Subject: Sprue pickers for our small moulding machines

We run some 3,000 injection moulding machines in 22 plants and repair them ourselves. On machines up to 1000 kN, operators still take out sprues by hand. We want a pneumatic sprue picker that reaches into the open mould, pulls the sprue, swings aside and drops it. We would take 200 a year at about €6,500 each.

It bolts to the fixed platen's top face: M8 threads on 65 mm (machine axis) by 100 mm. Sprues are 3 to 10 mm thick, sit 240 to 300 mm in front of that pattern's centre and need a 100 N pull over 40 mm. The arm has 700 mm of stroke, must grip 380 mm below the platen's top, and must clear that face by 200 mm when raised. The swing's outer end must be settable from 60° to 100°. Payload is 2 kg including the gripper. Speeds are 1 m/s for the arm, 130°/s for the swing and 250 mm/s for the pull.

Each plant gives 6 bar air and 230 V; allow 50 W. The machine interface is Euromap 67. Headroom is 1.5 m above the platen, and two fitters must be able to lift the unit, so 45 kg at most. Expect oil mist and a cycle every 15 s, 5,000 hours a year.

If air or power fails, the arm must not fall and the sprue must stay gripped. For mould changes one fitter must clear the crane's way without losing the setting. Wearing parts must come from the normal trade.

You mill, turn, cut and bend sheet and weld in-house, and buy castings, forgings, extrusions, mouldings, gears and coatings nearby.

## Design

## What the sprue asks of the machine

The worst case is the pull at full depth. 100 N at a grip point 430 mm below the platen's top gives:

- slide rails, 906 mm higher: 91 N·m
- swing axis, 978 mm higher: 98 N·m
- the arm's lower carriage, 800 mm higher: 80 N·m

The second case is the swing. With its arm drawn in, the swung group is top-heavy, by an estimated 20 N·m at 110°.

The 50 W limit settles the drive early: lifting 5 kg at 1 m/s takes 5 × 9.81 × 1 = 49 W before any losses.

## Choices of layout

| Question | Chosen | Rejected, and why |
|---|---|---|
| Drive | air cylinders between set stops | servo axes: the arm alone uses the 50 W, and each axis adds motor, reducer and drive to a €6,500 machine |
| 700 mm stroke | one rigid tube, with the unit 1284 mm high | two-stage telescope: saves about 350 mm that the 1.5 m headroom doesn't need, for a second guide and a belt |
| Pull | the whole housing slides | sliding only the arm: less than the present 24 kg or so moves, but the swing's drive and all arm hoses must then flex there too |
| Arm guide | rail on the fixed profile | rail on the tube: 1.08 kg of rail would move at 1 m/s in place of 0.30 kg of carriages |
| Swing | cylinder and trunnion | rotary actuator: a dearer spare for the plants |
| Mould change | indexed pivot in the base | unbolting the unit: loses the setting |

## A slide that finds each mould's sprue

Two size 15 rails run in four carriages, 59 mm apart along each rail. The pull loads each with 91 / 0.059 / 2 = 0.77 kN. The overhung swing group and arm, about 13 kg some 0.36 m ahead, tip the same way and add 13 × 9.81 × 0.36 / 0.059 / 2 = 0.39 kN. The 25 mm cylinder pushes outward with 491 mm² × 0.6 MPa = 295 N.

Its 200 mm stroke lets two stop clamps be set anywhere over 170 mm of travel. The grip point thus lies 214 to 384 mm ahead of the bolt pattern, which covers every sprue position plus the 40 mm pull. At 250 mm/s, 24 kg carries 0.75 J and the cylinder adds 295 N × 6 mm = 1.8 J; the M10 absorbers take 4 J.

## Swinging a top-heavy arm

A 25 mm shaft runs in two sealed 6005 bearings 70 mm apart. The pull loads them with 98 / 0.07 = 1.4 kN. The outer absorber's stop is harder: 26 J / 12 mm = 2.2 kN on average, say 2.9 kN at its peak, acts 37 mm ahead of the front bearing and puts 2.9 × 107 / 70 = 4.4 kN on it. Cylinder and weight add at most 1.4 kN; the sum of 5.8 kN is inside the static rating of 6.55 kN. Both sit in one bore, so no second part has to be aligned.

The 40 mm cylinder is weakest on its rod side at 110°: 662 N × 51.5 mm = 34 N·m, against about 20 N·m asked. The trunnion moves 156.7 mm from the rod eye's starting distance, so a 160 mm stroke leaves 1.65 mm at each end and the absorbers, not the piston, stop the arm.

A post in one of four holes sets 110, 90, 70 or 50°; the absorber's thread sets the angles between. The outer absorber takes 40 J, against an estimated 26 J.

## An arm with its cylinder inside

The tube is 50 × 35 × 3 mm, and the cylinder's 27 mm caps fit its 29 mm inside width. The barrel travels with the tube while the rod hangs from the top of the profile. Its bracket sits 11 mm below the profile's end, where a rod of catalogue length reaches it; level with the end, it would need a rod 11 mm longer, made to order. Going down, the 10 mm rod is in compression over 730 mm. Euler gives π² × 200,000 × 491 / 730² = 1.82 kN, six times the 295 N thrust.

At 1 m/s, 5 kg carries 2.5 J, the thrust adds 295 N × 12 mm = 3.5 J and the weight 0.6 J. The M14 absorbers take 20 J. The same type stops the upright swing, so the plants stock one spare for three places.

## Jaws that bite across the pull

Closing force is 247 N, shared by two jaws. On levers of 10.9 and 18 mm, each presses with 123 × 10.9 / 18 = 75 N. The 120° V raises the flank forces to 173 N in all, so a 100 N pull needs a grip factor of 0.58 at best. Sprues under 4.4 mm lie in its rounded bottom instead, where 2 × 75 = 150 N asks for 0.67. A 10 mm sprue holds the jaws 13° open, where levers of 11.5 and 21.9 mm leave 65 N each: 2 × 65 = 130 N asks for up to 0.77. Smooth steel on plastic may not give that, so barbs run across the pull. The V is only 0.9 mm deep, so that a magnetic switch can tell a 3 mm sprue from empty jaws.

## When air or power fails

Pilot check valves shut the air into the axes and the gripper. Sprung pins lock the raised arm and the upright swing. Each has to reach 38 mm out of its cylinder, where a catalogue rod ends at 13.5 mm, so a turned tip of 24.5 mm is screwed into the rod. With the pin out, 14.5 mm of the tip lie in the guide, which keeps side load off the thread. The arm's catch has a long slot, so its pin still engages after 15 mm of sinking.

The machine's stop, its guard and the pendant's stop button each open a safety relay that cuts all coils. "Mould free" needs two relays in series, one of them worked directly by the arm-up or swing-out switch.

## Turning aside for the crane

A 60 mm pivot turns 90° either way, and a 6 mm index bolt finds the working place again. The pivot only guides; four M8 screws clamp the pedestal for work.

## Materials and processes at 200 a year

| Pieces | Material | Process and what it asks |
|---|---|---|
| Riser, pedestal | cast iron | sand cast; draft from one parting plane, only ends and bolt ledges milled |
| Slide post | mild steel | sawn box section, drilled |
| Frame, swing plate, fork, lugs | aluminium 6061 | milled; cutter radii in inner corners |
| Arm profile | aluminium 6063 | own extrusion; about 190 m a year |
| Arm tube | aluminium 6063 | stock box section, sawn and milled |
| Shaft, pivot, trunnion | C45 | turned; both bearing seats in one chucking |
| Jaws, stop post, eye pin, lock tips | 42CrMo4 | milled or turned from heat-treated bar |
| Cover, chassis, bulkhead | DC01 sheet | laser cut, bent, painted |
| Gripper piston, sealing flange | stainless 420, brass | turned |

The price keeps tooling to two casting patterns and two extrusion dies, for the profile and the pendant's case; the other metal pieces start from stock. Rails, cylinders, absorbers, valves, switches and the 24 V supply are bought.

## Hoses that follow three axes

The valves of the axes and the gripper ride in the sliding housing, so only the slide cylinder's hoses, the air supply and the cables cross the slide, in loops. Two 21 mm conduits loop from the housing to a block on the fixed arm, and one continues in an arch to the moving tube.

## Assembly and service

1. Build column, slide head and frame; couple the slide cylinder.
2. Fit the swing plate with its cylinder, then absorbers and lock.
3. Build the arm on a bench, from the profile to the gripper, and hang it on four screws.
4. Fit the bulkhead, the chassis with its hoses and wiring, the far wall and the cover, then the air unit and controller; test for leaks and earth.

The arm comes off by the same four screws once the cover is off and the arm's hoses and leads are released. The slide's front throttle stands outside the housing wall because no hand reaches that port.

## Check against the brief

| Target | Verdict |
|---|---|
| Platen pattern, 6 bar, 230 V, Euromap 67 | met: M8 holes on 65 × 100 mm, all thrusts reckoned at 6 bar, 230 V supply; for Euromap 67 the plug and relays are in, but the pin assignment must be drawn up and tried on a machine |
| Sprue 240 to 300 mm ahead, 40 mm pull | met: 214 to 384 mm |
| 100 N pull | cylinder met, 295 N; the barbs' bite to be tested |
| 3 to 10 mm sprues | to be tested, above all switching at 3 mm |
| 700 mm stroke; grip 380 mm down | met; 430 mm |
| 200 mm clearance when raised | met: about 235 mm under the gripper's lead |
| Swing end 60 to 100° | met: 50 to 110° |
| 2 kg payload, speeds | to be tested with the throttles set |
| 50 W | met: coils 7.5 W at once, safety relay 2 W, pendant 1 W and Euromap relays under 7.2 W make 18 W; as much again for switches, board and losses gives 36 W |
| 1.5 m headroom | met: 1284 mm upright, 1286 mm as the top corner swings over |
| 45 kg | the pieces add up to an estimated 38 kg; to be weighed |
| Duty and oil mist | to be tested |
| Failure of air or power | missed if a hose bursts away from the locked positions, or at the gripper, and in a long stop, when the air that holds the sprue leaks away; otherwise to be tested |
| Mould change by one fitter | the index bolt keeps the setting, with four screws to remove; a clear way isn't shown: turned aside, the unit still reaches about 140 mm ahead of the pattern's centre, plus the pendant's plug, so which mould and hook paths do you need free? |
| Trade spares | partly missed: bearings, rails, absorbers, valves, seals and the cylinders of slide, arm and locks are trade parts, but the jaws, their linings and the gripper's body, piston and sealing flange are made to drawing, and the swing cylinder needs a long rod to order. Its mounts must be laid out anew for a rod of catalogue length, which may cost the swing some leverage; would you accept these gripper parts from your own shops as spares? |
| €6,500 | not costed; air drives, stock sections and shared absorbers serve it |

Trade-offs I accept, apart from the first:

- Only trapped air holds the sprue, and the arm too when it is away from its locked positions. It leaks in a long stop, and a burst hose would let the arm fall. So the pilot check valves of arm and swing must move from the manifold into both ports of each cylinder, each with a hand release that vents it before service, and a spring in the gripper must keep the jaws shut without air; the room for both has to be worked out, and how far the arm sinks in a long stop has to be tested. The model below has neither these changes nor the swing cylinder's new mounts, and it can't be released until all of them are in.
- The tube alone bends 2.7 mm at the tip under 100 N: 100 × 800³ / (3 × 70,000 × 89,200). Its windows add about 0.3 mm.
- The arm cylinder travels 1.2 million × 2.8 m = 3,400 km a year, so its seals are a regular service item.
- The stop post must be tightened to 45 N·m with threadlocker after each move.
- Turned aside, the pedestal takes only two of its four clamping screws.

design.py (build123d, millimetres) builds the pieces and their assembly, and ends with product, the parts list, where each made piece names the folder of its shop programs. Its other words: bodies: what moves as one, the first standing still; joins: how the copies of a body hold; joints: a tree, each at 0 in the pose drawn; stops: copies that meet at the end of a range; loops: pins that close a linkage; followers: pushed along until they touch; cables: drawn only; order: each copy with the way it comes from, and how far; show: about six seconds of the product at work; stands: false if it is held, hung or bolted down; mounted: what a wall, door or bench holds; along: threaded on before the wire is fixed; beside: lies by the product; edge: stands at a table's edge; part_of: the larger machine; yearly: how many are made in a year; spec: the ratings, loads, sizes and flows of such a product; drives: what moves each axis; tools: tool points with their payload; tolerances: datums, sizes and fits that matter, by piece. Part 1 of 5:

FILE: design.py
"""Pneumatic swing-arm sprue picker: indexing base, X slide, swing, 700 mm arm and angular gripper."""

import functools
import math

from build123d import *


X, Y, Z = Vector(1, 0, 0), Vector(0, 1, 0), Vector(0, 0, 1)
CUT = Mode.SUBTRACT
UP, DOWN = (Align.CENTER, Align.CENTER, Align.MIN), (Align.CENTER, Align.CENTER, Align.MAX)


def four(u, v):
    """The corners of a centred rectangular pattern."""
    return [(a * u / 2, b * v / 2) for a in (-1, 1) for b in (-1, 1)]


def pair(u):
    return (-u / 2, u / 2)


# Screws and threads
PITCH = {3: 0.5, 4: 0.7, 5: 0.8, 6: 1, 8: 1.25, 10: 1.5}
CORE = {3: 2.5, 4: 3.3, 5: 4.2, 6: 5, 8: 6.8, 10: 8.5}
CLEAR = {3: 3.4, 4: 4.5, 5: 5.5, 6: 6.6, 8: 9}
SINK = {3: 6, 4: 8, 5: 10, 6: 11, 8: 15}
COUNTERSINK = 2.24  # head diameter per thread diameter, ISO 10642
G18, G18_PITCH, G18_LENGTH = 9.7, 0.907, 6  # G1/8 to ISO 228
LEAD = 0.5  # lead-in of bores, spigots and seats
DOWEL, DOWEL_LENGTH, DOWEL_SEAT, DOWEL_LEAD = 5, 12, 6, 0.3  # m6 in H7, where a blind hole keeps the dowel from dropping out
DOWEL_SLOT = 7  # length of the slot that takes the second dowel of a pair
PRESS = 0.02  # a pin that only its fit holds goes into a hole reamed so much smaller
IRON_PRESS = 0.015  # grey iron bears less strain
SHEET, BEND, GROMMET_HOLE = 1.5, 2, 14

# Riser and pedestal
FOOT_X, FOOT_Y, FOOT_T = 82, 120, 12
FOOT_HOLES = four(65, 100)  # platen pattern for M8
RISER_DOWELS = pair(FOOT_Y - 20)
COLUMN_Y, COLUMN_WALL, COLUMN_WEB, LEDGE_R = 76, 6, 7, 4
DRAFT, POCKET_DRAFT = 1, 2
RISER_H, PEDESTAL_H, PEDESTAL_LEAN = 178, 144, 18
PEDESTAL_SHIFT = round((PEDESTAL_H - 2 * FOOT_T) * math.tan(math.radians(PEDESTAL_LEAN)))

# Swivel
SWIVEL_X, SWIVEL_H = (-42, 58), 30
PIVOT_D, PIVOT_FLANGE_D, PIVOT_FLANGE_T, PIVOT_NECK = 60, 70, 9, 20
PIVOT_PILOT_D, PIVOT_PILOT_H = 16, 3
PIVOT_SCREWS, PIVOT_DOWEL, PIVOT_GRIP = four(28, 28), (0, 22), 19
SWIVEL_RANGE, SWIVEL_STOP_R, SWIVEL_STOP_ANGLE, SWIVEL_GROOVE, SWIVEL_STOP_PIN = 90, 36, 30, 4.5, (6, 16)
SWIVEL_STOP = (SWIVEL_STOP_R * math.cos(math.radians(SWIVEL_STOP_ANGLE)), SWIVEL_STOP_R * math.sin(math.radians(SWIVEL_STOP_ANGLE)))
INDEX_Z, INDEX_D, INDEX_DEPTH, INDEX_THREAD, INDEX_PITCH = 17, 6, 5, 12, 1.5
PIVOT_PLAY, SWIVEL_SCREW_L = 0.06, 25  # the pivot only guides: the screws in the pedestal's foot clamp it down on the block
SWIVEL_THREADS = FOOT_HOLES + [(y, x) for x, y in FOOT_HOLES if y > 0]  # turned aside for a mould change, it takes two of them
PEDESTAL_Z = RISER_H + SWIVEL_H

# Slide head
POST_X, POST_Y, POST_H, POST_WALL, POST_R = (-33, 79), 120, 100, 6, 10
POST_CAP_T, POST_WAY_Y, POST_WAY_D = 3, -8, 30
POST_Z = PEDESTAL_Z + PEDESTAL_H
POST_SCREWS = [(PEDESTAL_SHIFT + x, y) for x, y in four(32, 52)]
POST_DOWELS = [(PEDESTAL_SHIFT, y) for y in pair(88)]
HEAD_X, HEAD_L, HEAD_W, HEAD_T = 24.5, 99, 154, 12
HEAD_Z = POST_Z + POST_H
HEAD_TOP = HEAD_Z + HEAD_T
HEAD_SCREWS = [(x, y) for x in (-16, PEDESTAL_SHIFT) for y in pair(56)]
HEAD_DOWELS = [(3, y) for y in pair(64)]
LUG_X, LUG_T, LUG_W, LUG_H, LUG_SCREWS = 5, 14, 44, 50, pair(28)
DAMPER_BAR_L, DAMPER_BAR_W, DAMPER_BAR_H, DAMPER_LUG, DAMPER_BAR_SCREWS = 89, 20, 30, 16, pair(36)
X_DAMPER = dict(d=10, pitch=1, length=50, stroke=6, cap=(8, 4), rod=3)
X_DAMPER_Y, X_DAMPER_Z, X_STOPS = -(HEAD_W + DAMPER_BAR_W) / 2, HEAD_Z + 21, (-33, 82)

# Ball rails of size 15
RAIL_W, RAIL_H, RAIL_PITCH, RAIL_GRIP = 15, 12.5, 60, 7.2
CARRIAGE_W, CARRIAGE_H, CARRIAGE_HOLES = 34, 24, 26
X_CARRIAGE_L, X_CARRIAGES = 40, [HEAD_X + x for x in pair(59)]
X_RAIL_X, X_RAIL_L = -15, 400
Y_CARRIAGE_L, Y_CARRIAGES = 57, (1070, 1140)
Y_RAIL_Z, Y_RAIL_L = 765, 860


def rail_holes(length):
    count = (length - 20) // RAIL_PITCH + 1
    return [(k - (count - 1) / 2) * RAIL_PITCH for k in range(count)]


# Slide frame and housing
SLIDE_RANGE, SLIDE_SET = (-30, 140), (-15, 30)  # as far as the stop clamps can be set, and as they stand
FRAME_X, FRAME_W, BAR_T, BAR_H = (-237, 190), 130, 15, 74
FRAME_Z = HEAD_TOP + CARRIAGE_H
FRAME_TOP, BAR_Y, INNER_W = FRAME_Z + BAR_H, (FRAME_W - BAR_T) / 2, FRAME_W - 2 * BAR_T
PLATE_T, REAR_X, FRONT_TOP = 12, 174, 700
FRONT_X, FRONT_BACK = FRAME_X[0] + PLATE_T / 2, FRAME_X[0] + PLATE_T
FRONT_SCREWS, FRONT_DOWEL = (497, 543), {-1: 516, 1: 524}  # the dowels differ by side, so the plates fit one way round
REAR_SCREWS, REAR_DOWEL, REAR_GRIP = (517, 545), {-1: 497, 1: 503}, 8.5
REAR_NOTCH = (20, 550)  # width and top of the way for the slide cylinder's throttle
SLOT_NECK, SLOT_LIP, SLOT_W, SLOT_DEPTH, SLOT_ENTRY = 8.2, 3.5, 13, 8.5, 14
SLOT_Z, SLOT_X = 517, (-218, 157)
SCALE_X, SCALE_Z, SCALE_L, SCALE_W, SCALE_T, SCALE_STEP = -212, 529, 380, 13, 1, 10
CLAMP_L, CLAMP_T, CLAMP_FOOT, CLAMP_Z, CLAMP_GRIP, CLAMP_SCREWS = 40, 15, 32, (458, 483, 528), 8.5, pair(22)
CLAMPS_X = (X_STOPS[0] - SLIDE_SET[1] - CLAMP_L / 2, X_STOPS[1] - SLIDE_SET[0] + CLAMP_L / 2)
TAB_T, TAB_W, TAB_LEG, TAB_DROP, TAB_Y = 2, 20, 17, 25, -16
TAB_SCREWS = [(-11, y) for y in pair(10)]
SENSOR_D, SENSOR_L, SENSOR_DROP, SENSOR_GAP = 8, 45, 17, 1.2
X_CYLINDER_Z, X_CYLINDER_STROKE = 497, 200
COVER_Z, COVER_T, COVER_BEND, COVER_SCREWS = (543, 708), 1, 3, [(x, 554) for x in (-145, 105)]
SKIRT_Z, FAR_WALL_TOP = 618, 640  # the far side, in two sheets
SKIRT_SCREWS = [(x, SKIRT_Z + 10) for x, z in COVER_SCREWS]
NOTCH_X, NOTCH_Y, NOTCH_Z = -186, 42, 610
WALL_W, WALL_TOP = FRAME_W - 2, COVER_Z[1] - 4
BULKHEAD_SCREWS = [(y, 597) for y in pair(100)]
CHASSIS_X, CHASSIS_SCREWS = -132, [(x, y) for x in (-100, 140) for y in pair(2 * BAR_Y)]
FLOOR_Z = FRAME_TOP + SHEET
OUTLETS_X, OUTLET_Z, CONDUIT_THREAD = (-132, -165), 526, (20, 1.5)
LINE_THROTTLE_AT, PANEL_THREAD, WALL_GROMMET = (20, 582), (12, 1), (-205, 585)  # in the far wall
STOP_SOCKET, STOP_SOCKET_SCREWS = (66, 602), pair(25)  # D-sub 9 to IEC 60807 in the far wall

MANIFOLD_X, MANIFOLD_L, MANIFOLD_W, MANIFOLD_H, MANIFOLD_SCREWS = -78, 92, 64, 24, four(84, 48)
STATIONS = [(k - 2.5) * 12 for k in range(6)]
STATION_HOSES = (4, 4, 4, 6, 6, 6)  # swing lock, air for the drop lock's valve, gripper, arm, swing, slide
VALVE_H, VALVE_SCREWS, BLANK_T, CHECK_H = 26, pair(36), 3, 15
VALVE_SEATS = {0: MANIFOLD_H, **dict.fromkeys(range(2, 6), MANIFOLD_H + CHECK_H)}  # by station; the axes' valves stand on check plates
DIN_X, DIN_L, DIN_SCREWS = 43, 134, pair(100)  # top-hat rail 35 x 7.5 to EN 60715
DIN_W, DIN_H = 35, 7.5
DIN_UNITS = {"Power supply": (-3, 40, 90, 100), "Safety relay": (29, 22.5, 90, 95), "Relay": (52, 22.5, 76, 60), "Fuse terminal": (68, 8, 62, 52), "Terminal block": (90.5, 36, 56, 42)}  # x, width, length, height
MAINS_GLAND, SIGNAL_GLAND, EUROMAP_GLAND, EARTH_GLAND = (152, -32), (121, 32), (150, 32), (98, -39)  # the middle stays free for the slide cylinder's throttle
AIR_GROMMETS = [(122, -32), (79, 39), (98, 39)]  # supply, and the slide cylinder's front and rear hose
EARTH_STUDS, COVER_STUD, WALL_STUD = [(176, y) for y in pair(28)], (160, 680), (160, 600)  # the mains earth has the first stud to itself

# Swing
SWING_Z, SWING_RANGE = 548, 110
BEARING_BORE, BEARING_D, BEARING_W, BEARING_SPAN, BEARING_RECESS, BEARING_LAND = 25, 47, 12, 70, 3, 41  # 6005-2RS
SHIM_BORE, SHIM_T = 37, 0.5  # picked so that the outer rings stand 0.02 to 0.07 proud, and the front plate clamps them
HOUSING_L, HOUSING_D, HOUSING_FLANGE, HOUSING_SPIGOT = 85, 58, (76, 22), (51, 2.5)
HOUSING_SCREW_R = 32  # the heads pass the shaft's collar
HOUSING_SCREWS = [(HOUSING_SCREW_R * math.cos(math.radians(a)), HOUSING_SCREW_R * math.sin(math.radians(a))) for a in (45, 135, 225, 315)]
BEARING_X = FRONT_BACK - BEARING_RECESS
COLLAR_D, COLLAR_L, SHOULDER_D, SHAFT_PILOT, SHAFT_THREAD = 50, 40, 31, (20, 5), (20, 1, 10)
SHAFT_SCREWS, SHAFT_DOWEL = four(25, 25), (0, 18)
SWING_PLATE_T, SWING_PLATE_Z, SWING_PLATE_GRIP, SWING_POCKET = 15, (470, 771), 8.5, (64, 124, 9)
SWING_PLATE_X = FRAME_X[0] - 1 - COLLAR_L  # its rear face
EYE_X, EYE_Y, EYE_Z, EYE_D, EYE_W, EYE_L = -254, 27, 640, 12, 16, 50
CYLINDER_LEAN, EYE_TO_TRUNNION, SWING_STROKE = 25, 103, 160
TRUNNION_Y = EYE_Y - EYE_TO_TRUNNION * math.sin(math.radians(CYLINDER_LEAN))
TRUNNION_Z = EYE_Z + EYE_TO_TRUNNION * math.cos(math.radians(CYLINDER_LEAN))
FORK_Z, FORK_GAP, FORK_LEG, FORK_CHEEK, FORK_SCREWS, FORK_GRIP = (712, 753), 48, 12, 10, (720, 745), 5.5
FORK_SHOULDER, FORK_PLAY, FORK_DOWEL_Z = 1.5, 0.1, sum(FORK_SCREWS) / 2  # shoulders and a dowel bring the two bushes in line
TRUNNION_D, TRUNNION_H, JOURNAL_D, TRUNNION_FLOAT, BUSH_D, BUSH_L, BUSH_FLANGE = 48, 22, 10, 0.3, 12, 9, 1
TRUNNION_W = FORK_GAP - 2 * BUSH_FLANGE - TRUNNION_FLOAT

# The swing's dampers and its lock lie on the far side
UPRIGHT_X, UPRIGHT_Z, STOP_LUG_T, STOP_LUG_FOOT, STOP_LUG_Y = -235, 730, 20, 15, (85, 105)
STOP_LUG_SCREWS, STOP_LUG_DOWEL = (665, 687), 676
SWING_DAMPER = dict(d=20, pitch=1.5, length=72, stroke=12, cap=(17, 10), rod=5)
SWING_SETTINGS = (SWING_RANGE, 90, 70, 50)  # a hole for the stop post at each; the damper's thread sets the angles between
STOP_R, STOP_POST_D, STOP_POST_L, STOP_STUD = 48, 18, 27, (10, 13)
STOP_HOLES = [(-STOP_R * math.sin(math.radians(a)), -STOP_R * math.cos(math.radians(a))) for a in SWING_SETTINGS]
SWING_LOCK_X, SWING_LOCK_DEPTH = -259, 9
SWING_BLOCK_T, SWING_BLOCK_Y, SWING_BLOCK_Z, SWING_BLOCK_GRIP, SWING_BLOCK_RELIEF = 38, (27, 55), (-62, 30), 19, 1
SWING_BLOCK_SCREWS, SWING_BLOCK_DOWELS = [(37, z) for z in (-29, 22)], [(37, z) for z in (-42, 9)]

# Fixed arm
PROFILE_W, PROFILE_T, PROFILE_Z, SLOT_Y = 120, 20, (321, 1274), 45
PROFILE_X = SWING_PLATE_X - SWING_PLATE_T - PROFILE_T  # its front face
PROFILE_PORTS, PORT_THREAD, GROOVE_W, GROOVE_DEPTH, CAP_T = pair(65), 13, 5, 4, 10
PROFILE_WALL, PROFILE_SCREWS = 1.8, [(y, z) for y in pair(2 * SLOT_Y) for z in (478, 706)]  # a driver reaches these under and over the front plate
BRACKET_W, BRACKET_Z, BRACKET_LEG, BRACKET_SCREWS = 30, (1209, 1249, 1263), 8, (1217, 1241)  # so low that a rod of catalogue length reaches it
ANGLE_LEG, ANGLE_T, ANGLE_Y, ANGLES_Z = 50, 8, (-80, -33), (1142, 491)
JAW_HOOK, JAW_HEEL, EDGE_JAW_L = (PROFILE_T - GROOVE_W) / 2, 0.5, 38
ANGLE_SCREWS, ANGLE_PIN_Z, ANGLE_PIN = [(-66, z) for z in (19, 39)], 28, 8
Y_DAMPER = dict(d=14, pitch=1.5, length=72, stroke=12, cap=(11, 11), rod=4)
Y_DAMPER_X, Y_DAMPER_TIPS = PROFILE_X - 33, (1109, 535)
SIDE_T, SIDE_FLANGE_Y, SIDE_SCREWS = 4, 61, (500, 688)
BLOCK_Y, BLOCK_Z, BLOCK_W, BLOCK_T, BLOCK_H, BLOCK_WAYS, BLOCK_SCREWS = 114, 617, 64, 30, 66, pair(28), four(55, 32)
LOCK_Z, LOCK_STROKE, LOCK_PIN, LOCK_BODY, LOCK_L, LOCK_SCREWS = 452, 10, 8, 30, 32, four(20, 20)
LOCK_GUIDE_L, LOCK_GUIDE_BORE, LOCK_PORT_Z = 24, LOCK_PIN + 0.1, 7.5
UP_SENSOR_Z, LOCK_VALVE_Z, LOCK_VALVE_T, LOCK_VALVE_SCREWS = 480, 535, 24, pair(50)

# Moving arm
ARM_STROKE = 700
TUBE_T, TUBE_W, TUBE_WALL, TUBE_R, TUBE_Z = 35, 50, 3, 1, (350, 1190)
ARM_X = PROFILE_X - CARRIAGE_H - TUBE_T / 2
TUBE_FRONT = ARM_X - TUBE_T / 2
PLUG_T, PLUG_W = TUBE_T - 2 * TUBE_WALL - 0.2, TUBE_W - 2 * TUBE_WALL - 0.2
WINDOW_W, WINDOWS = 28, ((392, 519), (575, 668), (715, 815))
ARM_HEAD_H, ARM_HEAD_SCREWS = 14, pair(16)
ARM_HEAD_Z = TUBE_Z[1] - ARM_HEAD_H / 2
SADDLE_Z, SADDLE_H, SADDLE_X, SADDLE_SCREWS = 583, 40, 9, pair(26)
STRIKER_L, STRIKER_Z, STRIKER_T, STRIKER_REACH = 30, (1055, 1100, 1109), 7, 28
NUT_PLATE_W, NUT_PLATE_L, NUT_PLATE_T, NUT_PLATE_HOLES, STRIKER_SEAT, CATCH_SEAT = 28, 40, 5, four(16, 26), 1076, 425
STRIKER_SCREWS, CATCH_SCREWS = ([(x, middle + z) for x, z in NUT_PLATE_HOLES] for middle in (STRIKER_SEAT, CATCH_SEAT))
CATCH_T, CATCH_W, CATCH_Z, CATCH_RAMP, CATCH_SLOT = 6, 30, (405, 486), 30, 15  # the pin still drops in when the arm has sunk by the slot's length
CATCH_RUN = CATCH_T / math.tan(math.radians(CATCH_RAMP))
HOSE_BRACKET_Z, HOSE_BRACKET_SCREWS, UNIONS_Y, UNION_OUT = 521, [(y, 537) for y in pair(14)], pair(34), 17
GLAND_X, GLAND_Z = TUBE_FRONT - 15, 1172
QUICK_Z, QUICK_SCREWS = 1064, [(y, 1070) for y in pair(38)]

# Round cylinders: ISO 6432 of 25 mm bore, and one of 40 mm
SMALL = dict(bore=25, tube=26.5, cap=27, front=24, rear=21, piston=24, nose=(22, 1.5, 22), rod=10, thread=(10, 1.25, 22))
LARGE = dict(bore=40, tube=43, cap=43, front=24, rear=27, piston=20, nose=(30, 1.5, 30), rod=14, thread=(12, 1.25, 24))
Y_CYLINDER_STROKE, PORT_INSET, COUPLING_L, COUPLING_DEPTH = 704, 11, 35, 14
NOSE_PLAY, NOSE_NUT, RING_NUT = 0.1, (32, 8), (45, 7)  # each nose sits in a plain bore, so that the ports are turned into place before its nut is tightened

# Gripper
GRIPPER_Z, GRIPPER_PLUG_H, GRIPPER_SCREW_Z = 302, 42, 384
GRIPPER_BORE, GRIPPER_DEPTH, GRIPPER_PORTS, GRIPPER_STROKE = 25, 38, (14, 33), 8
SEAL_D, SEAL_T, SEAL_PILOT, PISTON_ROD = 27, 10, 1.5, 10
JAW_FORK_H, JAW_FORK_SCREWS = 26, four(27, 40)
JAW_T, JAW_PIVOT_Y, JAW_PIVOT_Z, JAW_L, JAW_PIN, DRIVE_PIN, DRIVE_Y = 16, 15, 288, 23, 4, 3, 4.1
SEAT_Z, SEAT_ANGLE, SEAT_DEPTH, SEAT_R = 5 - JAW_L, 120, 1.2, 2.2  # a V for sprues of 3 to 10 mm, so shallow that the switch tells the thinnest from empty jaws
BARB_DEPTH, BARB_ANGLE, BARBS = 0.8, 60, [1.75 * k for k in range(1, 5)]  # across the pull, from each side of the jaw
SHELL_T, SHELL_H, JAW_SLOT_DEPTH = 1.5, 20, 22
JAW_SLOT = JAW_T + 2 * SHELL_T + 0.4
JAW_ARM_DEPTH, MAGNET_SEAT = 10, (12.1, 3)
GRIP_SWITCH_Z, GRIP_SWITCH_L = 345, 24

# Controller and air inlet
CASE_X, CASE_Z, CASE_W, CASE_H, CASE_DEPTH, PANEL_T = 27, 375, 100, 150, 61, 2
AIR_PLATE_X, AIR_PLATE_Z, AIR_PLATE_H, AIR_PLATE_T = (CASE_X - CASE_W / 2, 188), 396, 50, 3
CASE_Y = -POST_Y / 2 - AIR_PLATE_T
CASE_SCREWS, CASE_WAY, CASE_CORNERS = [(CASE_X + x, AIR_PLATE_Z + z) for x, z in four(64, 34)], 24, four(83, 132)
AIR_UNIT_X, AIR_UNIT_SCREWS = 167, four(20, 39)
BOW_D, BOW_SPAN, BOW_TOP, BOW_Y, BOW_R, BOW_BELOW, BOW_THREAD = 6, 78, 533, -108, 9, 5, 10
BOARD_W, BOARD_H, BOARD_T, BOARD_GAP, BOARD_SCREWS = 84, 124, 1.6, 6, four(72, 112)
SERVICE_SOCKET, FIELD_SOCKET = (-30, 17), (19, -3)  # D-sub 9 and D-sub 37 to IEC 60807
BOARD_PLUGS = {"multicore": (33, 4), "front switch": (34, 40), "rear switch": (25, 42), "dump valve": (33, -32)}  # keyed headers on the back
LAMP_ROWS = [(x, 42 - 5 * k) for x in (-18, -12) for k in range(16)]
STATUS_LAMPS = [(SERVICE_SOCKET[0], -4 - 10 * k) for k in range(4)]

# Pendant and the plugs on the floor
PENDANT_X, PENDANT_Y, PENDANT_W, PENDANT_L, PENDANT_H, PENDANT_END_T = 492, -78, 98, 200, 50, 2
PENDANT_WALL, PENDANT_SCREWS, PENDANT_THREAD, PENDANT_GLANDS, PENDANT_WINDOW = 2, four(88, 40), 10, (-9, 15), (64, 150)
STOP_BUTTON_V, STOP_BUTTON_THREAD = -3, (16, 1)  # emergency stop in the far end


# Features

def seats(points, way):
    """Places on a face whose outward normal is way."""
    return [Plane(origin=tuple(p), z_dir=way).location for p in points]


def block(x, y, z, mode=Mode.ADD):
    """A box between the given pairs of coordinates."""
    with Locations(tuple((a + b) / 2 for a, b in (x, y, z))):
        Box(*(abs(b - a) for a, b in (x, y, z)), mode=mode)


def boss(points, way, d, height):
    with Locations(*seats(points, way)):
        Cylinder(d / 2, height, align=UP)


def hexagon(across_flats, z0, z1, mode=Mode.ADD):
    with BuildSketch(Plane.XY.offset(z0)) as flats:
        RegularPolygon(across_flats / 2, 6, major_radius=False)
    extrude(flats.sketch, z1 - z0, mode=mode)


def bore(points, way, d, depth, lead=0):
    """A flat-bottomed or through hole, with a lead-in chamfer if asked."""
    with Locations(*seats(points, way)):
        Cylinder(d / 2, depth, align=DOWN, mode=CUT)
        if lead:
            Cone(d / 2, d / 2 + lead, lead, align=DOWN, mode=CUT)


def drilled(points, way, d, depth):
    """A blind hole that ends in the 140 degree point of the drill."""
    bore(points, way, d, depth)
    with Locations(*seats([Vector(p) - way * depth for p in points], way)):
        Cone(0, d / 2, d / 2 * math.tan(math.radians(20)), align=DOWN, mode=CUT)


def tapped(points, way, size, depth):
    """A blind thread, drilled three pitches deeper."""
    drilled(points, way, CORE[size], depth + 3 * PITCH[size])
    bore(points, way, size, depth)


def reamed(points, way, d, depth):
    """A blind dowel hole with its lead-in, and room for the air under it."""
    drilled(points, way, round(d - 0.2, 1), depth + 1)
    bore(points, way, d, depth, DOWEL_LEAD)


def dowel_slot(point, way, along):
    """A blind slot of the dowel's width with its lead-in; it points at the other dowel, so that their distance may scatter."""
    for grow, depth, taper in ((0, DOWEL_SEAT, 0), (2 * DOWEL_LEAD, DOWEL_LEAD, 45)):
        with BuildSketch(Plane(origin=point, x_dir=along, z_dir=way)) as slot:
            SlotOverall(DOWEL_SLOT + grow, DOWEL + grow)
        extrude(slot.sketch, -depth, taper=taper, mode=CUT)


def counterbored(points, way, size, through, grip):
    bore(points, way, CLEAR[size], through)
    bore(points, way, SINK[size], through - grip)


def countersunk(points, way, size, through):
    bore(points, way, CLEAR[size], through, (COUNTERSINK * size - CLEAR[size]) / 2)


def outline(*corners):
    """Adds a polygon to the sketch; a corner's third number is its radius."""
    runs = []
    for before, here, after in zip(corners[-1:] + corners[:-1], corners, corners[1:] + corners[:1]):
        p, radius = Vector(here[:2]), here[2] if len(here) > 2 else 0
        a, b = (Vector(before[:2]) - p).normalized(), (Vector(after[:2]) - p).normalized()
        half = math.radians(a.get_angle(b)) / 2
        reach = radius / math.tan(half)
        runs.append([p + a * reach, p + (a + b).normalized() * (radius / math.sin(half) - radius), p + b * reach] if radius else [p])
    edges = []
    for run, following in zip(runs, runs[1:] + runs[:1]):
        edges += [Edge.make_three_point_arc(*run)] if len(run) > 1 else []
        edges += [Edge.make_line(run[-1], following[0])] if (run[-1] - following[0]).length > 1e-6 else []
    add(Face(Wire(edges)))


def revolved(*corners, mode=Mode.ADD):
    """Revolves (diameter, z) corners about Z; a corner's third number is its chamfer."""
    points = []
    for before, here, after in zip(corners[-1:] + corners[:-1], corners, corners[1:] + corners[:1]):
        a, p, b = (Vector(c[0] / 2, c[1]) for c in (before, here, after))
        points += [p + (q - p).normalized() * here[2] for q in (a, b)] if len(here) > 2 else [p]
    with BuildSketch(Plane.XZ) as half:
        Polygon(*[(p.X, p.Y) for p in points], align=None)
    revolve(half.sketch, Axis.Z, mode=mode)


def angle_section(corner, along, across, thickness, radius):
    """Adds a bent L to the sketch: its outer corner and the signed lengths of its two legs."""
    (u, v), du, dv = corner, math.copysign(thickness, along), math.copysign(thickness, across)
    outline((u, v, radius + thickness), (u + along, v), (u + along, v + dv), (u + du, v + dv, radius), (u + du, v + across), (u, v + across))


# Base

def column(height, shift, stock=0):
    """The H-section casting of riser and pedestal, parted at y = 0; with stock, its pattern."""
    half, low, high = FOOT_X / 2, FOOT_T, height - FOOT_T
    slope, ledge = shift / (high - low), FOOT_Y / 2 - COLUMN_Y / 2
    over = stock + FOOT_Y / 2 * math.tan(math.radians(DRAFT))
    with BuildPart() as casting:
        with BuildSketch(Plane.XZ):
            knees = lambda x: [(x, low), (x + shift, high)] if shift else []
            Polygon((half, -over), *knees(half), (half + shift, height + over), (shift - half, height + over), *knees(-half)[::-1], (-half, -over), align=None)
        extrude(amount=FOOT_Y / 2, taper=DRAFT)
        for depth in (COLUMN_WEB / 2, FOOT_Y / 2):
            grow = (depth - COLUMN_WEB / 2) * math.tan(math.radians(POCKET_DRAFT))
            inside, z0, z1 = half - COLUMN_WALL - 1.5 + grow, low + 4 - grow, high - 4 + grow
            with BuildSketch(Plane.XZ.offset(depth)):
                outline(*[(side * inside + (z - low) * slope, z, 5 + grow) for side, z in ((-1, z0), (1, z0), (1, z1), (-1, z1))])
        loft(ruled=True, mode=CUT)
        fillet(casting.edges().filter_by(lambda e: all(abs(v.Y + COLUMN_WEB / 2) < 0.01 for v in e.vertices())), 3)
        with BuildSketch(Plane.YZ):  # the ledges that the bolts bear on
            lean = stock * 0.2
            outline((-COLUMN_Y / 2, low + stock + lean, LEDGE_R), (-COLUMN_Y / 2, high - stock - lean, LEDGE_R), (-COLUMN_Y / 2 - ledge - 1, high - stock), (-COLUMN_Y / 2 - ledge - 1, low + stock))
        extrude(amount=FOOT_X + shift, both=True, mode=CUT)
        mirror(about=Plane.XZ)
        if not stock:
            block(pair(4 * FOOT_X), pair(2 * FOOT_Y), (0, height), Mode.INTERSECT)
    return casting.part


def make_riser():
    with BuildPart() as riser:
        add(column(RISER_H, 0))
        bore([(x, y, 0) for x, y in FOOT_HOLES], -Z, CLEAR[8], FOOT_T + 1)
        bore([(x, y, RISER_H) for x, y in FOOT_HOLES], Z, CLEAR[8], FOOT_T + 1)
        reamed([(0, y, RISER_H) for y in RISER_DOWELS], Z, DOWEL, 7)
    return riser.part


SWIVEL_STOP_SEAT = SWIVEL_STOP_PIN[1] - SWIVEL_GROOVE + 0.5


def make_pedestal():
    with BuildPart() as pedestal:
        add(column(PEDESTAL_H, PEDESTAL_SHIFT))
        bore([(x, y, 0) for x, y in FOOT_HOLES], -Z, CLEAR[8], FOOT_T + 1)
        bore([(0, 0, 0)], -Z, PIVOT_PILOT_D, PIVOT_PILOT_H + 0.5, LEAD)
        bore([(x, y, 0) for x, y in PIVOT_SCREWS], -Z, 8, FOOT_T + 5)
        reamed([(*PIVOT_DOWEL, 0)], -Z, DOWEL, 7)
        reamed([(*SWIVEL_STOP, 0)], -Z, SWIVEL_STOP_PIN[0] - IRON_PRESS, SWIVEL_STOP_SEAT)
        bore([(x, y, PEDESTAL_H) for x, y in POST_SCREWS], Z, 8, FOOT_T + 5)
        reamed([(x, y, PEDESTAL_H) for x, y in POST_DOWELS], Z, DOWEL, 7)
    return pedestal.part


def make_swivel_block():
    with BuildPart() as swivel:
        with BuildSketch():
            with Locations((sum(SWIVEL_X) / 2, 0)):
                RectangleRounded(SWIVEL_X[1] - SWIVEL_X[0], FOOT_Y, 3)
        extrude(amount=SWIVEL_H)
        bore([(0, 0, 0)], -Z, PIVOT_FLANGE_D + 2, SWIVEL_H - PIVOT_NECK)
        bore([(0, 0, SWIVEL_H - PIVOT_NECK)], -Z, PIVOT_D, PIVOT_NECK, LEAD)
        with BuildSketch(Plane.XY.offset(SWIVEL_H)):  # the stop pin's groove
            SlotArc(Edge.make_circle(SWIVEL_STOP_R, start_angle=SWIVEL_STOP_ANGLE - SWIVEL_RANGE, end_angle=SWIVEL_STOP_ANGLE + SWIVEL_RANGE), SWIVEL_STOP_PIN[0] + 0.2)
        extrude(amount=-SWIVEL_GROOVE, mode=CUT)
        bore([(x, y, 0) for x, y in SWIVEL_THREADS], -Z, 8, SWIVEL_H)
        reamed([(0, RISER_DOWELS[0], 0)], -Z, DOWEL, DOWEL_SEAT)
        dowel_slot((0, RISER_DOWELS[1], 0), -Z, Y)
        bore([(SWIVEL_X[1], 0, INDEX_Z)], X, INDEX_THREAD, SWIVEL_X[1] - PIVOT_D / 2 + 2)
    return swivel.part


def make_swivel_pivot():
    """The flange keeps the pedestal down on the block; z = 0 is the face under the pedestal."""
    neck = PIVOT_NECK + 0.05
    with BuildPart() as pivot:
        revolved((0, PIVOT_PILOT_H), (PIVOT_PILOT_D - 0.03, PIVOT_PILOT_H, LEAD), (PIVOT_PILOT_D - 0.03, 0), (PIVOT_D - PIVOT_PLAY, 0, LEAD), (PIVOT_D - PIVOT_PLAY, -neck),
                 (PIVOT_FLANGE_D, -neck, LEAD), (PIVOT_FLANGE_D, -neck - PIVOT_FLANGE_T, LEAD), (0, -neck - PIVOT_FLANGE_T))
        counterbored([(x, y, -neck - PIVOT_FLANGE_T) for x, y in PIVOT_SCREWS], -Z, 8, neck + PIVOT_FLANGE_T, PIVOT_GRIP)
        reamed([(*PIVOT_DOWEL, 0)], Z, DOWEL, 6)
        for way in (X, Y, -Y):
            reamed([way * (PIVOT_D / 2) + Z * (INDEX_Z - SWIVEL_H)], way, INDEX_D, INDEX_DEPTH + 1)
    return pivot.part


# Slide head

def make_slide_post():
    with BuildPart() as post:
        with BuildSketch(Plane.YZ.offset(POST_X[0])):
            with Locations((0, POST_H / 2)):
                RectangleRounded(POST_Y, POST_H, POST_R)
                RectangleRounded(POST_Y - 2 * POST_WALL, POST_H - 2 * POST_WALL, POST_R - POST_WALL, mode=CUT)
        extrude(amount=POST_X[1] - POST_X[0])
        bore([(x, y, 0) for x, y in POST_SCREWS], -Z, CLEAR[8], POST_WALL)
        bore([(x, y, 0) for x, y in POST_DOWELS], -Z, DOWEL, POST_WALL, 0.3)
        bore([(x, y, POST_H) for x, y in POST_SCREWS], Z, SINK[8], POST_WALL)  # the screws drop in through these
        bore([(x, y, POST_H) for x, y in HEAD_SCREWS], Z, 6, POST_WALL)
        bore([(x, y, POST_H) for x, y in HEAD_DOWELS], Z, DOWEL - PRESS, POST_WALL, 0.3)
        bore([(x, -POST_Y / 2, z - POST_Z) for x, z in CASE_SCREWS], -Y, 4, POST_WALL)
        bore([(CASE_X, -POST_Y / 2, AIR_PLATE_Z - POST_Z)], -Y, CASE_WAY, POST_WALL, LEAD)
    return post.part


CARRIAGE_SCREWS = [(x, y + across) for x in X_CARRIAGES for y in pair(2 * BAR_Y) for across in pair(CARRIAGE_HOLES)]
HEAD_GRIP, CARRIAGE_GRIP = 5.5, 7


def make_slide_plate():
    with BuildPart() as plate:
        with Locations((HEAD_X, 0, 0)):
            Box(HEAD_L, HEAD_W, HEAD_T, align=UP)
        counterbored([(x, y, HEAD_T) for x, y in HEAD_SCREWS], Z, 6, HEAD_T, HEAD_GRIP)
        counterbored([(x, y, 0) for x, y in CARRIAGE_SCREWS], -Z, 4, HEAD_T, CARRIAGE_GRIP)
        counterbored([(LUG_X, y, 0) for y in LUG_SCREWS], -Z, 6, HEAD_T, HEAD_GRIP)
        reamed([(x, y, 0) for x, y in HEAD_DOWELS], -Z, DOWEL, 7)
        reamed([(LUG_X, 0, HEAD_T)], Z, DOWEL, 6)
        tapped([(HEAD_X + x, -HEAD_W / 2, HEAD_T / 2) for x in DAMPER_BAR_SCREWS], -Y, 5, 11)
        reamed([(HEAD_X, -HEAD_W / 2, HEAD_T / 2)], -Y, 4, 6)
    return plate.part


def make_cylinder_lug():
    with BuildPart() as lug:
        with BuildSketch(Plane.YZ):
            outline((-LUG_W / 2, 0), (LUG_W / 2, 0), (LUG_W / 2, LUG_H, 12), (-LUG_W / 2, LUG_H, 12))
        extrude(amount=LUG_T / 2, both=True)
        bore([(LUG_T / 2, 0, X_CYLINDER_Z - HEAD_TOP)], X, SMALL["nose"][0] + NOSE_PLAY, LUG_T, LEAD)
        tapped([(0, y, 0) for y in LUG_SCREWS], -Z, 6, 12)
        reamed([(0, 0, 0)], -Z, DOWEL, 7)
    return lug.part


DAMPER_BAR_GRIP = 11


def make_damper_bar():
    half, gap = DAMPER_BAR_L / 2, DAMPER_BAR_L / 2 - DAMPER_LUG
    with BuildPart() as bar:
        with BuildSketch(Plane.XZ):
            outline((-half, 0), (half, 0), (half, DAMPER_BAR_H, 3), (gap, DAMPER_BAR_H), (gap, HEAD_T + 1, 6.5), (-gap, HEAD_T + 1, 6.5), (-gap, DAMPER_BAR_H), (-half, DAMPER_BAR_H, 3))
        extrude(amount=DAMPER_BAR_W / 2, both=True)
        for way in (X, -X):
            bore([way * half + Z * (X_DAMPER_Z - HEAD_Z)], way, X_DAMPER["d"], DAMPER_LUG + 3)
        counterbored([(x, -DAMPER_BAR_W / 2, HEAD_T / 2) for x in DAMPER_BAR_SCREWS], -Y, 5, DAMPER_BAR_W, DAMPER_BAR_GRIP)
        reamed([(0, DAMPER_BAR_W / 2, HEAD_T / 2)], Y, 4, 7)
    return bar.part


# Slide frame

def side_bar(out):
    """What both side bars share; out is the way that the outer face looks."""
    face = lambda points, way=out: [(x, way.Y * BAR_T / 2, z - FRAME_Z) for x, z in points]
    block(FRAME_X, pair(BAR_T), (0, BAR_H))
    bore(face([(FRONT_X, z) for z in FRONT_SCREWS] + [(REAR_X, REAR_SCREWS[1])]), out, CLEAR[6], BAR_T)
    counterbored(face([(REAR_X, REAR_SCREWS[0])]), out, 6, BAR_T, REAR_GRIP)
    bore(face(COVER_SCREWS), out, 4, BAR_T)
    reamed(face([(FRONT_X, FRONT_DOWEL[out.Y]), (REAR_X, REAR_DOWEL[out.Y])], -out), -out, DOWEL, 7)
    tapped([(X_RAIL_X + x, 0, 0) for x in rail_holes(X_RAIL_L)], -Z, 4, 10)
    tapped([(x, 0, BAR_H) for x, y in CHASSIS_SCREWS if y > 0], Z, 4, 10)


def make_near_bar():
    with BuildPart() as bar:
        side_bar(-Y)
        ends = [(x, SLOT_Z - FRAME_Z) for x in SLOT_X]
        for width, start, depth in ((SLOT_NECK, 0, SLOT_DEPTH), (SLOT_W, SLOT_LIP, SLOT_DEPTH - SLOT_LIP)):  # T-slot for the stop clamps
            with BuildSketch(Plane.XZ.offset(BAR_T / 2 - start)):
                with Locations((sum(SLOT_X) / 2, ends[0][1])):
                    SlotCenterToCenter(SLOT_X[1] - SLOT_X[0], width)
            extrude(amount=-depth, mode=CUT)
        bore([(x, -BAR_T / 2, z) for x, z in ends], -Y, SLOT_ENTRY, SLOT_DEPTH)
    return bar.part


def make_far_bar():
    with BuildPart() as bar:
        side_bar(Y)
        bore([(x, BAR_T / 2, OUTLET_Z - FRAME_Z) for x in OUTLETS_X], Y, CONDUIT_THREAD[0], BAR_T)  # for the conduits' glands
    return bar.part


HOUSING_GRIP = 5.5


def make_front_plate():
    """The origin lies on the swing axis, in the rear face."""
    low, step, top, corner = FRAME_Z - SWING_Z, FRAME_TOP + 7 - SWING_Z, FRONT_TOP - SWING_Z, 40
    inner, outer = INNER_W / 2, FRAME_W / 2
    with BuildPart() as plate:
        with BuildSketch(Plane.YZ):
            outline((-inner, low), (inner, low), (inner, step, 6.5), (outer, step), (outer, top, 3), (corner - outer, top, 3), (-outer, top - corner, 3), (-outer, step), (-inner, step, 6.5))
        extrude(amount=-PLATE_T)
        bore([(0, 0, 0)], X, BEARING_LAND, PLATE_T)
        bore([(0, 0, 0)], X, HOUSING_SPIGOT[0], BEARING_RECESS, LEAD)
        counterbored([(-PLATE_T, y, z) for y, z in HOUSING_SCREWS], -X, 6, PLATE_T, HOUSING_GRIP)
        bore([(0, 0, X_CYLINDER_Z - SWING_Z)], X, SMALL["thread"][0], PLATE_T)
        bore([(-PLATE_T, EYE_Y, EYE_Z - SWING_Z)], -X, EYE_D, PLATE_T, LEAD)
        bore([(-PLATE_T, y, z) for y, z in SWING_BLOCK_SCREWS], -X, 6, PLATE_T)
        reamed([(-PLATE_T, y, z) for y, z in SWING_BLOCK_DOWELS], -X, DOWEL, 7)
        tapped([(-PLATE_T / 2, outer, z - SWING_Z) for z in STOP_LUG_SCREWS], Y, 6, 12)
        reamed([(-PLATE_T / 2, outer, STOP_LUG_DOWEL - SWING_Z)], Y, DOWEL, 7)
        bore([(0, y, z - SWING_Z) for y, z in BULKHEAD_SCREWS], X, 4, PLATE_T)
        for way in (Y, -Y):
            edge = lambda z: (-PLATE_T / 2, way.Y * inner, z - SWING_Z)
            tapped([edge(z) for z in FRONT_SCREWS], way, 6, 12)
            reamed([edge(FRONT_DOWEL[way.Y])], way, DOWEL, 6)
    return plate.part


def make_rear_plate():
    half, tail, neck, top = INNER_W / 2, SMALL["cap"] / 2 + 2.5, REAR_NOTCH[0] / 2, REAR_NOTCH[1] - FRAME_Z
    side = [(half, BAR_H), (half, 0), (tail, 0), (tail, 18, 10), (neck, 28, 10), (neck, top, 8)]  # the cylinder's tail passes the notch, with its throttle and hose
    with BuildPart() as plate:
        with BuildSketch(Plane.YZ):
            outline(*side, *[(-y, *rest) for y, *rest in side[::-1]])
        extrude(amount=PLATE_T / 2, both=True)
        for way in (Y, -Y):
            edge = lambda z: (0, way.Y * INNER_W / 2, z - FRAME_Z)
            tapped([edge(z) for z in REAR_SCREWS], way, 6, 13)
            reamed([edge(REAR_DOWEL[way.Y])], way, DOWEL, 6)
    return plate.part


SCALE_TICKS = [(5 + k * SCALE_STEP, 9 if k % 5 == 0 else 5) for k in range(SCALE_L // SCALE_STEP)]  # place and length


def make_scale():
    with BuildPart() as strip:
        block((0, SCALE_L), (0, SCALE_W), (0, SCALE_T))
        with BuildSketch(Plane.XY.offset(SCALE_T)):
            for x, length in SCALE_TICKS:
                with Locations((x, 1 + length / 2)):
                    Rectangle(0.3, length)
        extrude(amount=-0.3, mode=CUT)
    return strip.part


POINTER_D, POINTER_L, POINTER_Y = 3, 10, -5


def make_stop_clamp():
    """The origin lies on the slot's middle, in the face of the side bar."""
    low, step, top = (z - SLOT_Z for z in CLAMP_Z)
    with BuildPart() as clamp:
        with BuildSketch(Plane.YZ):
            outline((0, low), (0, top), (-CLAMP_T, top, 2), (-CLAMP_T, step, 8.5), (-CLAMP_FOOT, step, 2), (-CLAMP_FOOT, low))
        extrude(amount=CLAMP_L / 2, both=True)
        counterbored([(x, -CLAMP_T, 0) for x in CLAMP_SCREWS], -Y, 6, CLAMP_T, CLAMP_GRIP)
        tapped([(x, TAB_Y + y, low) for x, y in TAB_SCREWS], -Z, 3, 7)
        reamed([(0, POINTER_Y, top)], Z, POINTER_D - PRESS, POINTER_L / 2)
    return clamp.part


def make_sensor_tab():
    with BuildPart() as tab:
        with BuildSketch(Plane.XZ):
            angle_section((TAB_T / 2, 0), -TAB_LEG, -TAB_DROP, TAB_T, BEND)
        extrude(amount=TAB_W / 2, both=True)
        bore([(x, y, 0) for x, y in TAB_SCREWS], Z, CLEAR[3], TAB_T)
        bore([(TAB_T / 2, 0, -SENSOR_DROP)], X, SENSOR_D + 0.4, TAB_T)
    return tab.part


SCREW_NOTCH = (REAR_X - 11, 10)  # clears the rear plate's screws


def make_cover():
    """The origin lies over the foot's centre, in the top face."""
    near, far, low, skirt, t = -FRAME_W / 2, FRAME_W / 2 + COVER_T, COVER_Z[0] - COVER_Z[1], SKIRT_Z - COVER_Z[1], COVER_T
    with BuildPart() as cover:
        with BuildSketch(Plane.YZ.offset(FRONT_BACK + 0.5)):
            outline((near - t, low), (near, low), (near, -t, COVER_BEND), (far, -t, COVER_BEND), (far, skirt), (far + t, skirt), (far + t, 0, COVER_BEND + t), (near - t, 0, COVER_BEND + t))
        extrude(amount=FRAME_X[1] - FRONT_BACK - 0.5)
        block((FRAME_X[0], NOTCH_X), (-FRAME_W, NOTCH_Y), (NOTCH_Z - COVER_Z[1], 1), CUT)  # the trunnion fork sweeps through here
        block((SCREW_NOTCH[0], FRAME_X[1]), pair(2 * FRAME_W), (low, low + SCREW_NOTCH[1]), CUT)
        bore([(x, near - t, z - COVER_Z[1]) for x, z in COVER_SCREWS], -Y, CLEAR[4], t)
        bore([(x, far + t, z - COVER_Z[1]) for x, z in SKIRT_SCREWS], Y, CLEAR[4], t)
        bore([(COVER_STUD[0], far + t, COVER_STUD[1] - COVER_Z[1])], Y, 4, t)  # earth stud
    return cover.part


JACK_SCREWS = [(STOP_SOCKET[0] + x, STOP_SOCKET[1]) for x in STOP_SOCKET_SCREWS]


def make_far_wall():
    """Closes the housing under the cover's skirt; z = 0 is its lower edge."""
    (notch, step), top = SCREW_NOTCH, FAR_WALL_TOP - COVER_Z[0]
    with BuildPart() as wall:
        with BuildSketch(Plane.XZ):
            outline((FRONT_BACK + 0.5, 0, 2), (notch, 0, 2), (notch, step, 2), (FRAME_X[1], step, 2), (FRAME_X[1], top, 2), (FRONT_BACK + 0.5, top, 2))
            with Locations((STOP_SOCKET[0], STOP_SOCKET[1] - COVER_Z[0])):
                RectangleRounded(19, 10, 2, mode=CUT)
        extrude(amount=-COVER_T)
        for places, d in ((COVER_SCREWS, CLEAR[4]), (SKIRT_SCREWS, CLINCH_HOLE), ([WALL_STUD], 4), ([LINE_THROTTLE_AT], PANEL_THREAD[0] + 0.4), ([WALL_GROMMET], GROMMET_HOLE), (JACK_SCREWS, CLEAR[3])):
            bore([(x, 0, z - COVER_Z[0]) for x, z in places], -Y, d, COVER_T)
    return wall.part


def make_bulkhead():
    """Floor and rear wall of the notch; the origin lies in the front plate's rear face."""
    reach, top, low = NOTCH_X - FRONT_BACK, WALL_TOP - NOTCH_Z, -20
    with BuildPart() as wall:
        with BuildSketch(Plane.XZ):
            outline((0, low), (SHEET, low), (SHEET, -SHEET, BEND), (reach + SHEET, -SHEET, BEND + SHEET), (reach + SHEET, top), (reach, top), (reach, 0, BEND), (0, 0, BEND + SHEET))
        extrude(amount=WALL_W / 2, both=True)
        bore([(0, y, z - NOTCH_Z) for y, z in BULKHEAD_SCREWS], -X, CLEAR[4], SHEET)
    return wall.part


MANIFOLD_FEET = [(MANIFOLD_X + x, y) for x, y in MANIFOLD_SCREWS]
DIN_FEET = [(DIN_X + x, 0) for x in DIN_SCREWS]
CLINCH_HOLE = 5.4
VENTS = [(y, z) for y in pair(56) for z in range(80, 125, 8)]


def make_chassis():
    """Floor and rear wall of the housing"""
    with BuildPart() as chassis:
        with BuildSketch(Plane.XZ):
            angle_section((FRAME_X[1], 0), CHASSIS_X - FRAME_X[1], WALL_TOP - FRAME_TOP, SHEET, BEND)
        extrude(amount=WALL_W / 2, both=True)
        for points, d in ((CHASSIS_SCREWS, CLEAR[4]), (MANIFOLD_FEET + DIN_FEET, CLINCH_HOLE), ([MAINS_GLAND, SIGNAL_GLAND], 16.4), ([EUROMAP_GLAND], 20.4), (AIR_GROMMETS, GROMMET_HOLE), ([EARTH_GLAND], 12.4), (EARTH_STUDS, 4)):
            bore([(x, y, 0) for x, y in points], -Z, d, SHEET)
        with BuildSketch(Plane.YZ.offset(FRAME_X[1])):
            with Locations(*VENTS):
                SlotOverall(40, 3)
        extrude(amount=-SHEET, mode=CUT)
    return chassis.part


# Swing

def make_bearing_housing():
    """Both bearings lie in its one bore, and its spigot centres it in the front plate; z = 0 is the flange's face."""
    (flange_d, flange_l), (spigot, spigot_l) = HOUSING_FLANGE, HOUSING_SPIGOT
    floor, fit = BEARING_SPAN + BEARING_W + SHIM_T - BEARING_RECESS, spigot - 0.03
    with BuildPart() as housing:
        revolved((BEARING_D, -spigot_l, LEAD), (fit, -spigot_l, LEAD), (fit, 0), (flange_d, 0, LEAD), (flange_d, flange_l, LEAD), (HOUSING_D, flange_l), (HOUSING_D, HOUSING_L, LEAD),
                 (BEARING_LAND, HOUSING_L), (BEARING_LAND, floor), (BEARING_D, floor))
        tapped([(u, v, 0) for u, v in HOUSING_SCREWS], -Z, 6, 13)
    return housing.part


SPACER_TUBE, SPACER_COLLAR = BEARING_SPAN - BEARING_W, 6


def make_outer_spacer():
    outside, inside = BEARING_D - 0.3, BEARING_LAND
    with BuildPart() as tube:
        revolved((inside, 0, LEAD), (outside, 0, LEAD), (outside, SPACER_TUBE, LEAD), (inside, SPACER_TUBE, LEAD))
    return tube.part


def make_inner_spacer():
    """Its collar centres the outer spacer until the housing comes."""
    inside, collar = BEARING_BORE + 0.3, BEARING_LAND - 0.6
    low, high = (SPACER_TUBE / 2 + z for z in pair(SPACER_COLLAR))
    with BuildPart() as tube:
        revolved((inside, 0, LEAD), (SHOULDER_D, 0, LEAD), (SHOULDER_D, low), (collar, low, LEAD), (collar, high, LEAD), (SHOULDER_D, high), (SHOULDER_D, SPACER_TUBE, LEAD), (inside, SPACER_TUBE, LEAD))
    return tube.part


SHAFT_SHOULDER = BEARING_X - SWING_PLATE_X
SHAFT_JOURNAL = SHAFT_SHOULDER + BEARING_SPAN + BEARING_W - 1

SHAFT_RELIEF, SHAFT_ROOT = 2, SHAFT_THREAD[0] - 1.6


def make_swing_shaft():
    """z = 0 is the face that the swing plate is screwed to."""
    (pilot, pilot_l), (thread, pitch, thread_l) = SHAFT_PILOT, SHAFT_THREAD
    root, end = SHAFT_ROOT, SHAFT_JOURNAL + 1 + thread_l
    with BuildPart() as shaft:
        revolved((0, -pilot_l), (pilot - 0.03, -pilot_l, LEAD), (pilot - 0.03, 0), (COLLAR_D, 0, LEAD), (COLLAR_D, COLLAR_L, LEAD), (SHOULDER_D, COLLAR_L), (SHOULDER_D, SHAFT_SHOULDER),
                 (BEARING_BORE, SHAFT_SHOULDER), (BEARING_BORE, SHAFT_JOURNAL, LEAD), (root, SHAFT_JOURNAL), (root, SHAFT_JOURNAL + SHAFT_RELIEF), (thread, SHAFT_JOURNAL + SHAFT_RELIEF), (thread, end, 0.8), (0, end))
        tapped([(u, v, 0) for u, v in SHAFT_SCREWS], -Z, 6, 13)
        reamed([(*SHAFT_DOWEL, 0)], -Z, DOWEL, 7)
        drilled([(COLLAR_D / 2, 0, SWING_LOCK_X - SWING_PLATE_X)], X, LOCK_PIN + 0.5, SWING_LOCK_DEPTH)  # takes the swing lock's pin when the arm is upright
    return shaft.part


def make_swing_plate():
    """The origin lies on the swing axis, in the rear face."""
    low, top = (z - SWING_Z for z in SWING_PLATE_Z)
    with BuildPart() as plate:
        with BuildSketch(Plane.YZ):
            outline(*[(y, z, 4) for y, z in ((-PROFILE_W / 2, low), (PROFILE_W / 2, low), (PROFILE_W / 2, top), (-PROFILE_W / 2, top))])
        extrude(amount=-SWING_PLATE_T)
        with BuildSketch(Plane.YZ.offset(-SWING_PLATE_T)):  # lightening pocket under the profile
            with Locations((0, 100)):
                RectangleRounded(*SWING_POCKET[:2], 10)
        extrude(amount=SWING_POCKET[2], mode=CUT)
        bore([(0, 0, 0)], X, SHAFT_PILOT[0], SWING_PLATE_T, LEAD)
        counterbored([(-SWING_PLATE_T, y, z) for y, z in SHAFT_SCREWS], -X, 6, SWING_PLATE_T, SWING_PLATE_GRIP)
        reamed([(0, *SHAFT_DOWEL)], X, DOWEL, 6)
        counterbored([(0, y, z - SWING_Z) for y, z in PROFILE_SCREWS], X, 6, SWING_PLATE_T, SWING_PLATE_GRIP)
        bore([(0, TRUNNION_Y, TRUNNION_Z - SWING_Z)], X, BUSH_D, SWING_PLATE_T, LEAD)
        bore([(0, y, z) for y, z in STOP_HOLES], X, STOP_STUD[0], SWING_PLATE_T)
        for way in (Y, -Y):
            tapped([(-SWING_PLATE_T / 2, way.Y * PROFILE_W / 2, z - SWING_Z) for z in FORK_SCREWS], way, 6, 12)
        reamed([(-SWING_PLATE_T / 2, PROFILE_W / 2, FORK_DOWEL_Z - SWING_Z)], Y, DOWEL, 7)
    return plate.part


def fork_blank():
    """The fork's outline, with a lead-in on each leg; x = 0 is the swing plate's rear face."""
    inner, outer, lead = PROFILE_W / 2 - FORK_SHOULDER, PROFILE_W / 2 + FORK_LEG, FORK_SHOULDER + 1
    side = [(FORK_GAP + FORK_CHEEK, outer, 2), (-SWING_PLATE_T, outer), (-SWING_PLATE_T, inner + lead), (lead - SWING_PLATE_T, inner), (FORK_GAP, inner, 8.5)]
    with BuildPart() as fork:
        with BuildSketch():
            outline(*side, *[(x, -y, *radius) for x, y, *radius in side[::-1]])
        extrude(amount=(FORK_Z[1] - FORK_Z[0]) / 2, both=True)
    return fork.part


def make_trunnion_fork():
    """Its shoulders sit on the swing plate's rear face, and its far leg on that plate's edge; the near leg has the play."""
    outer, middle = PROFILE_W / 2 + FORK_LEG, sum(FORK_Z) / 2
    with BuildPart() as fork:
        add(fork_blank())
        block((-SWING_PLATE_T, 0), (-PROFILE_W / 2 - FORK_PLAY, PROFILE_W / 2), pair(FORK_Z[1] - FORK_Z[0]), CUT)
        bore([(FORK_GAP, TRUNNION_Y, TRUNNION_Z - middle)], -X, BUSH_D, FORK_CHEEK, LEAD)
        for way in (Y, -Y):
            counterbored([(-SWING_PLATE_T / 2, way.Y * outer, z - middle) for z in FORK_SCREWS], way, 6, FORK_LEG, FORK_GRIP)
        bore([(-SWING_PLATE_T / 2, outer, FORK_DOWEL_Z - middle)], Y, DOWEL, FORK_LEG, 0.3)
    return fork.part


def trunnion_blank():
    """The block as it is turned, in one piece with its two journals."""
    journal, half = JOURNAL_D - 0.04, TRUNNION_W / 2
    end = [(TRUNNION_D, half, LEAD), (journal, half), (journal, half + BUSH_L, LEAD), (0, half + BUSH_L)]
    with BuildPart() as blank:
        revolved(*[(d, -z, *chamfer) for d, z, *chamfer in end[::-1]], *end)
    return blank.part


def make_trunnion_block():
    """The journals lie along z, and the cylinder's rod points to +x."""
    with BuildPart() as trunnion:
        add(trunnion_blank())
        block(pair(TRUNNION_H), pair(2 * TRUNNION_D), pair(2 * TRUNNION_W), Mode.INTERSECT)
        bore([(-TRUNNION_H / 2, 0, 0)], -X, LARGE["nose"][0] + NOSE_PLAY, TRUNNION_H, LEAD)
    return trunnion.part


EYE_COLLAR = FRAME_X[0] - EYE_X - EYE_W / 2 - 0.1
EYE_GROOVE = (9, EYE_COLLAR + EYE_W + 0.2, 1.15)  # for a DIN 6799 clip: diameter, start, width
EYE_COLLAR_D, EYE_SEAT, EYE_RELIEF, TOMMY_D, TOMMY_Z = 18, PLATE_T - 1, (7.8, 3), 4, 4.5


def make_eye_pin():
    """z = 0 is the collar's face on the front plate; the rod eye runs on the +z end, and an M10 nut on the other."""
    (groove_d, groove_z, groove_w), (root, relief) = EYE_GROOVE, EYE_RELIEF
    fit, end = EYE_D - 0.04, PLATE_T + 16
    with BuildPart() as pin:
        revolved((0, -end), (10, -end, 1), (10, -EYE_SEAT - relief), (root, -EYE_SEAT - relief), (root, -EYE_SEAT), (EYE_D - 0.02, -EYE_SEAT, LEAD), (EYE_D - 0.02, 0),
                 (EYE_COLLAR_D, 0, LEAD), (EYE_COLLAR_D, EYE_COLLAR, LEAD), (fit, EYE_COLLAR), (fit, groove_z),
                 (groove_d, groove_z), (groove_d, groove_z + groove_w), (fit, groove_z + groove_w), (fit, groove_z + 4, LEAD), (0, groove_z + 4))
        bore([(EYE_COLLAR_D / 2, 0, TOMMY_Z)], X, TOMMY_D, EYE_COLLAR_D)  # a tommy bar holds it against its nut
    return pin.part


STOP_RELIEF, STOP_HEXAGON = (8, 2), (22, 8, 2)  # the post's seat on the plate takes a ring spanner: across flats, height, chamfer


def make_stop_post():
    """Screwed into the swing plate, it meets the damper at the end of the swing out"""
    (thread, length), (root, relief), (flats, height, chamfer) = STOP_STUD, STOP_RELIEF, STOP_HEXAGON
    corners = flats + 2 * chamfer - LEAD
    with BuildPart() as post:
        revolved((0, -length), (thread, -length, 1), (thread, -relief), (root, -relief), (root, 0), (corners, 0, chamfer), (corners, height, chamfer),
                 (STOP_POST_D, height), (STOP_POST_D, STOP_POST_L, LEAD), (0, STOP_POST_L))
        hexagon(flats, -length, STOP_POST_L, Mode.INTERSECT)
    return post.part


def make_stop_lug():
    """Holds the damper that the trunnion fork meets when the arm comes upright; the origin lies on its axis, in the front plate's far edge"""
    inner, outer = (y - FRAME_W / 2 for y in STOP_LUG_Y)
    low, knee, top = STOP_LUG_SCREWS[0] - 7 - UPRIGHT_Z, FRONT_TOP - UPRIGHT_Z, Y_DAMPER["d"]
    foot = lambda z: (FRONT_X - UPRIGHT_X, 0, z - UPRIGHT_Z)
    with BuildPart() as lug:
        with BuildSketch(Plane.YZ):
            outline((0, low), (STOP_LUG_FOOT, low, 2), (STOP_LUG_FOOT, knee - 2, 6.5), (outer, knee + 12, 6), (outer, top, 2), (inner, top, 2), (inner, knee + 18, 6.5), (0, knee + 2))
        extrude(amount=STOP_LUG_T / 2, both=True)
        bore([(0, outer, 0)], Y, Y_DAMPER["d"], outer - inner + 6)
        bore([foot(z) for z in STOP_LUG_SCREWS], -Y, CLEAR[6], STOP_LUG_FOOT)
        reamed([foot(STOP_LUG_DOWEL)], -Y, DOWEL, 6)
    return lug.part
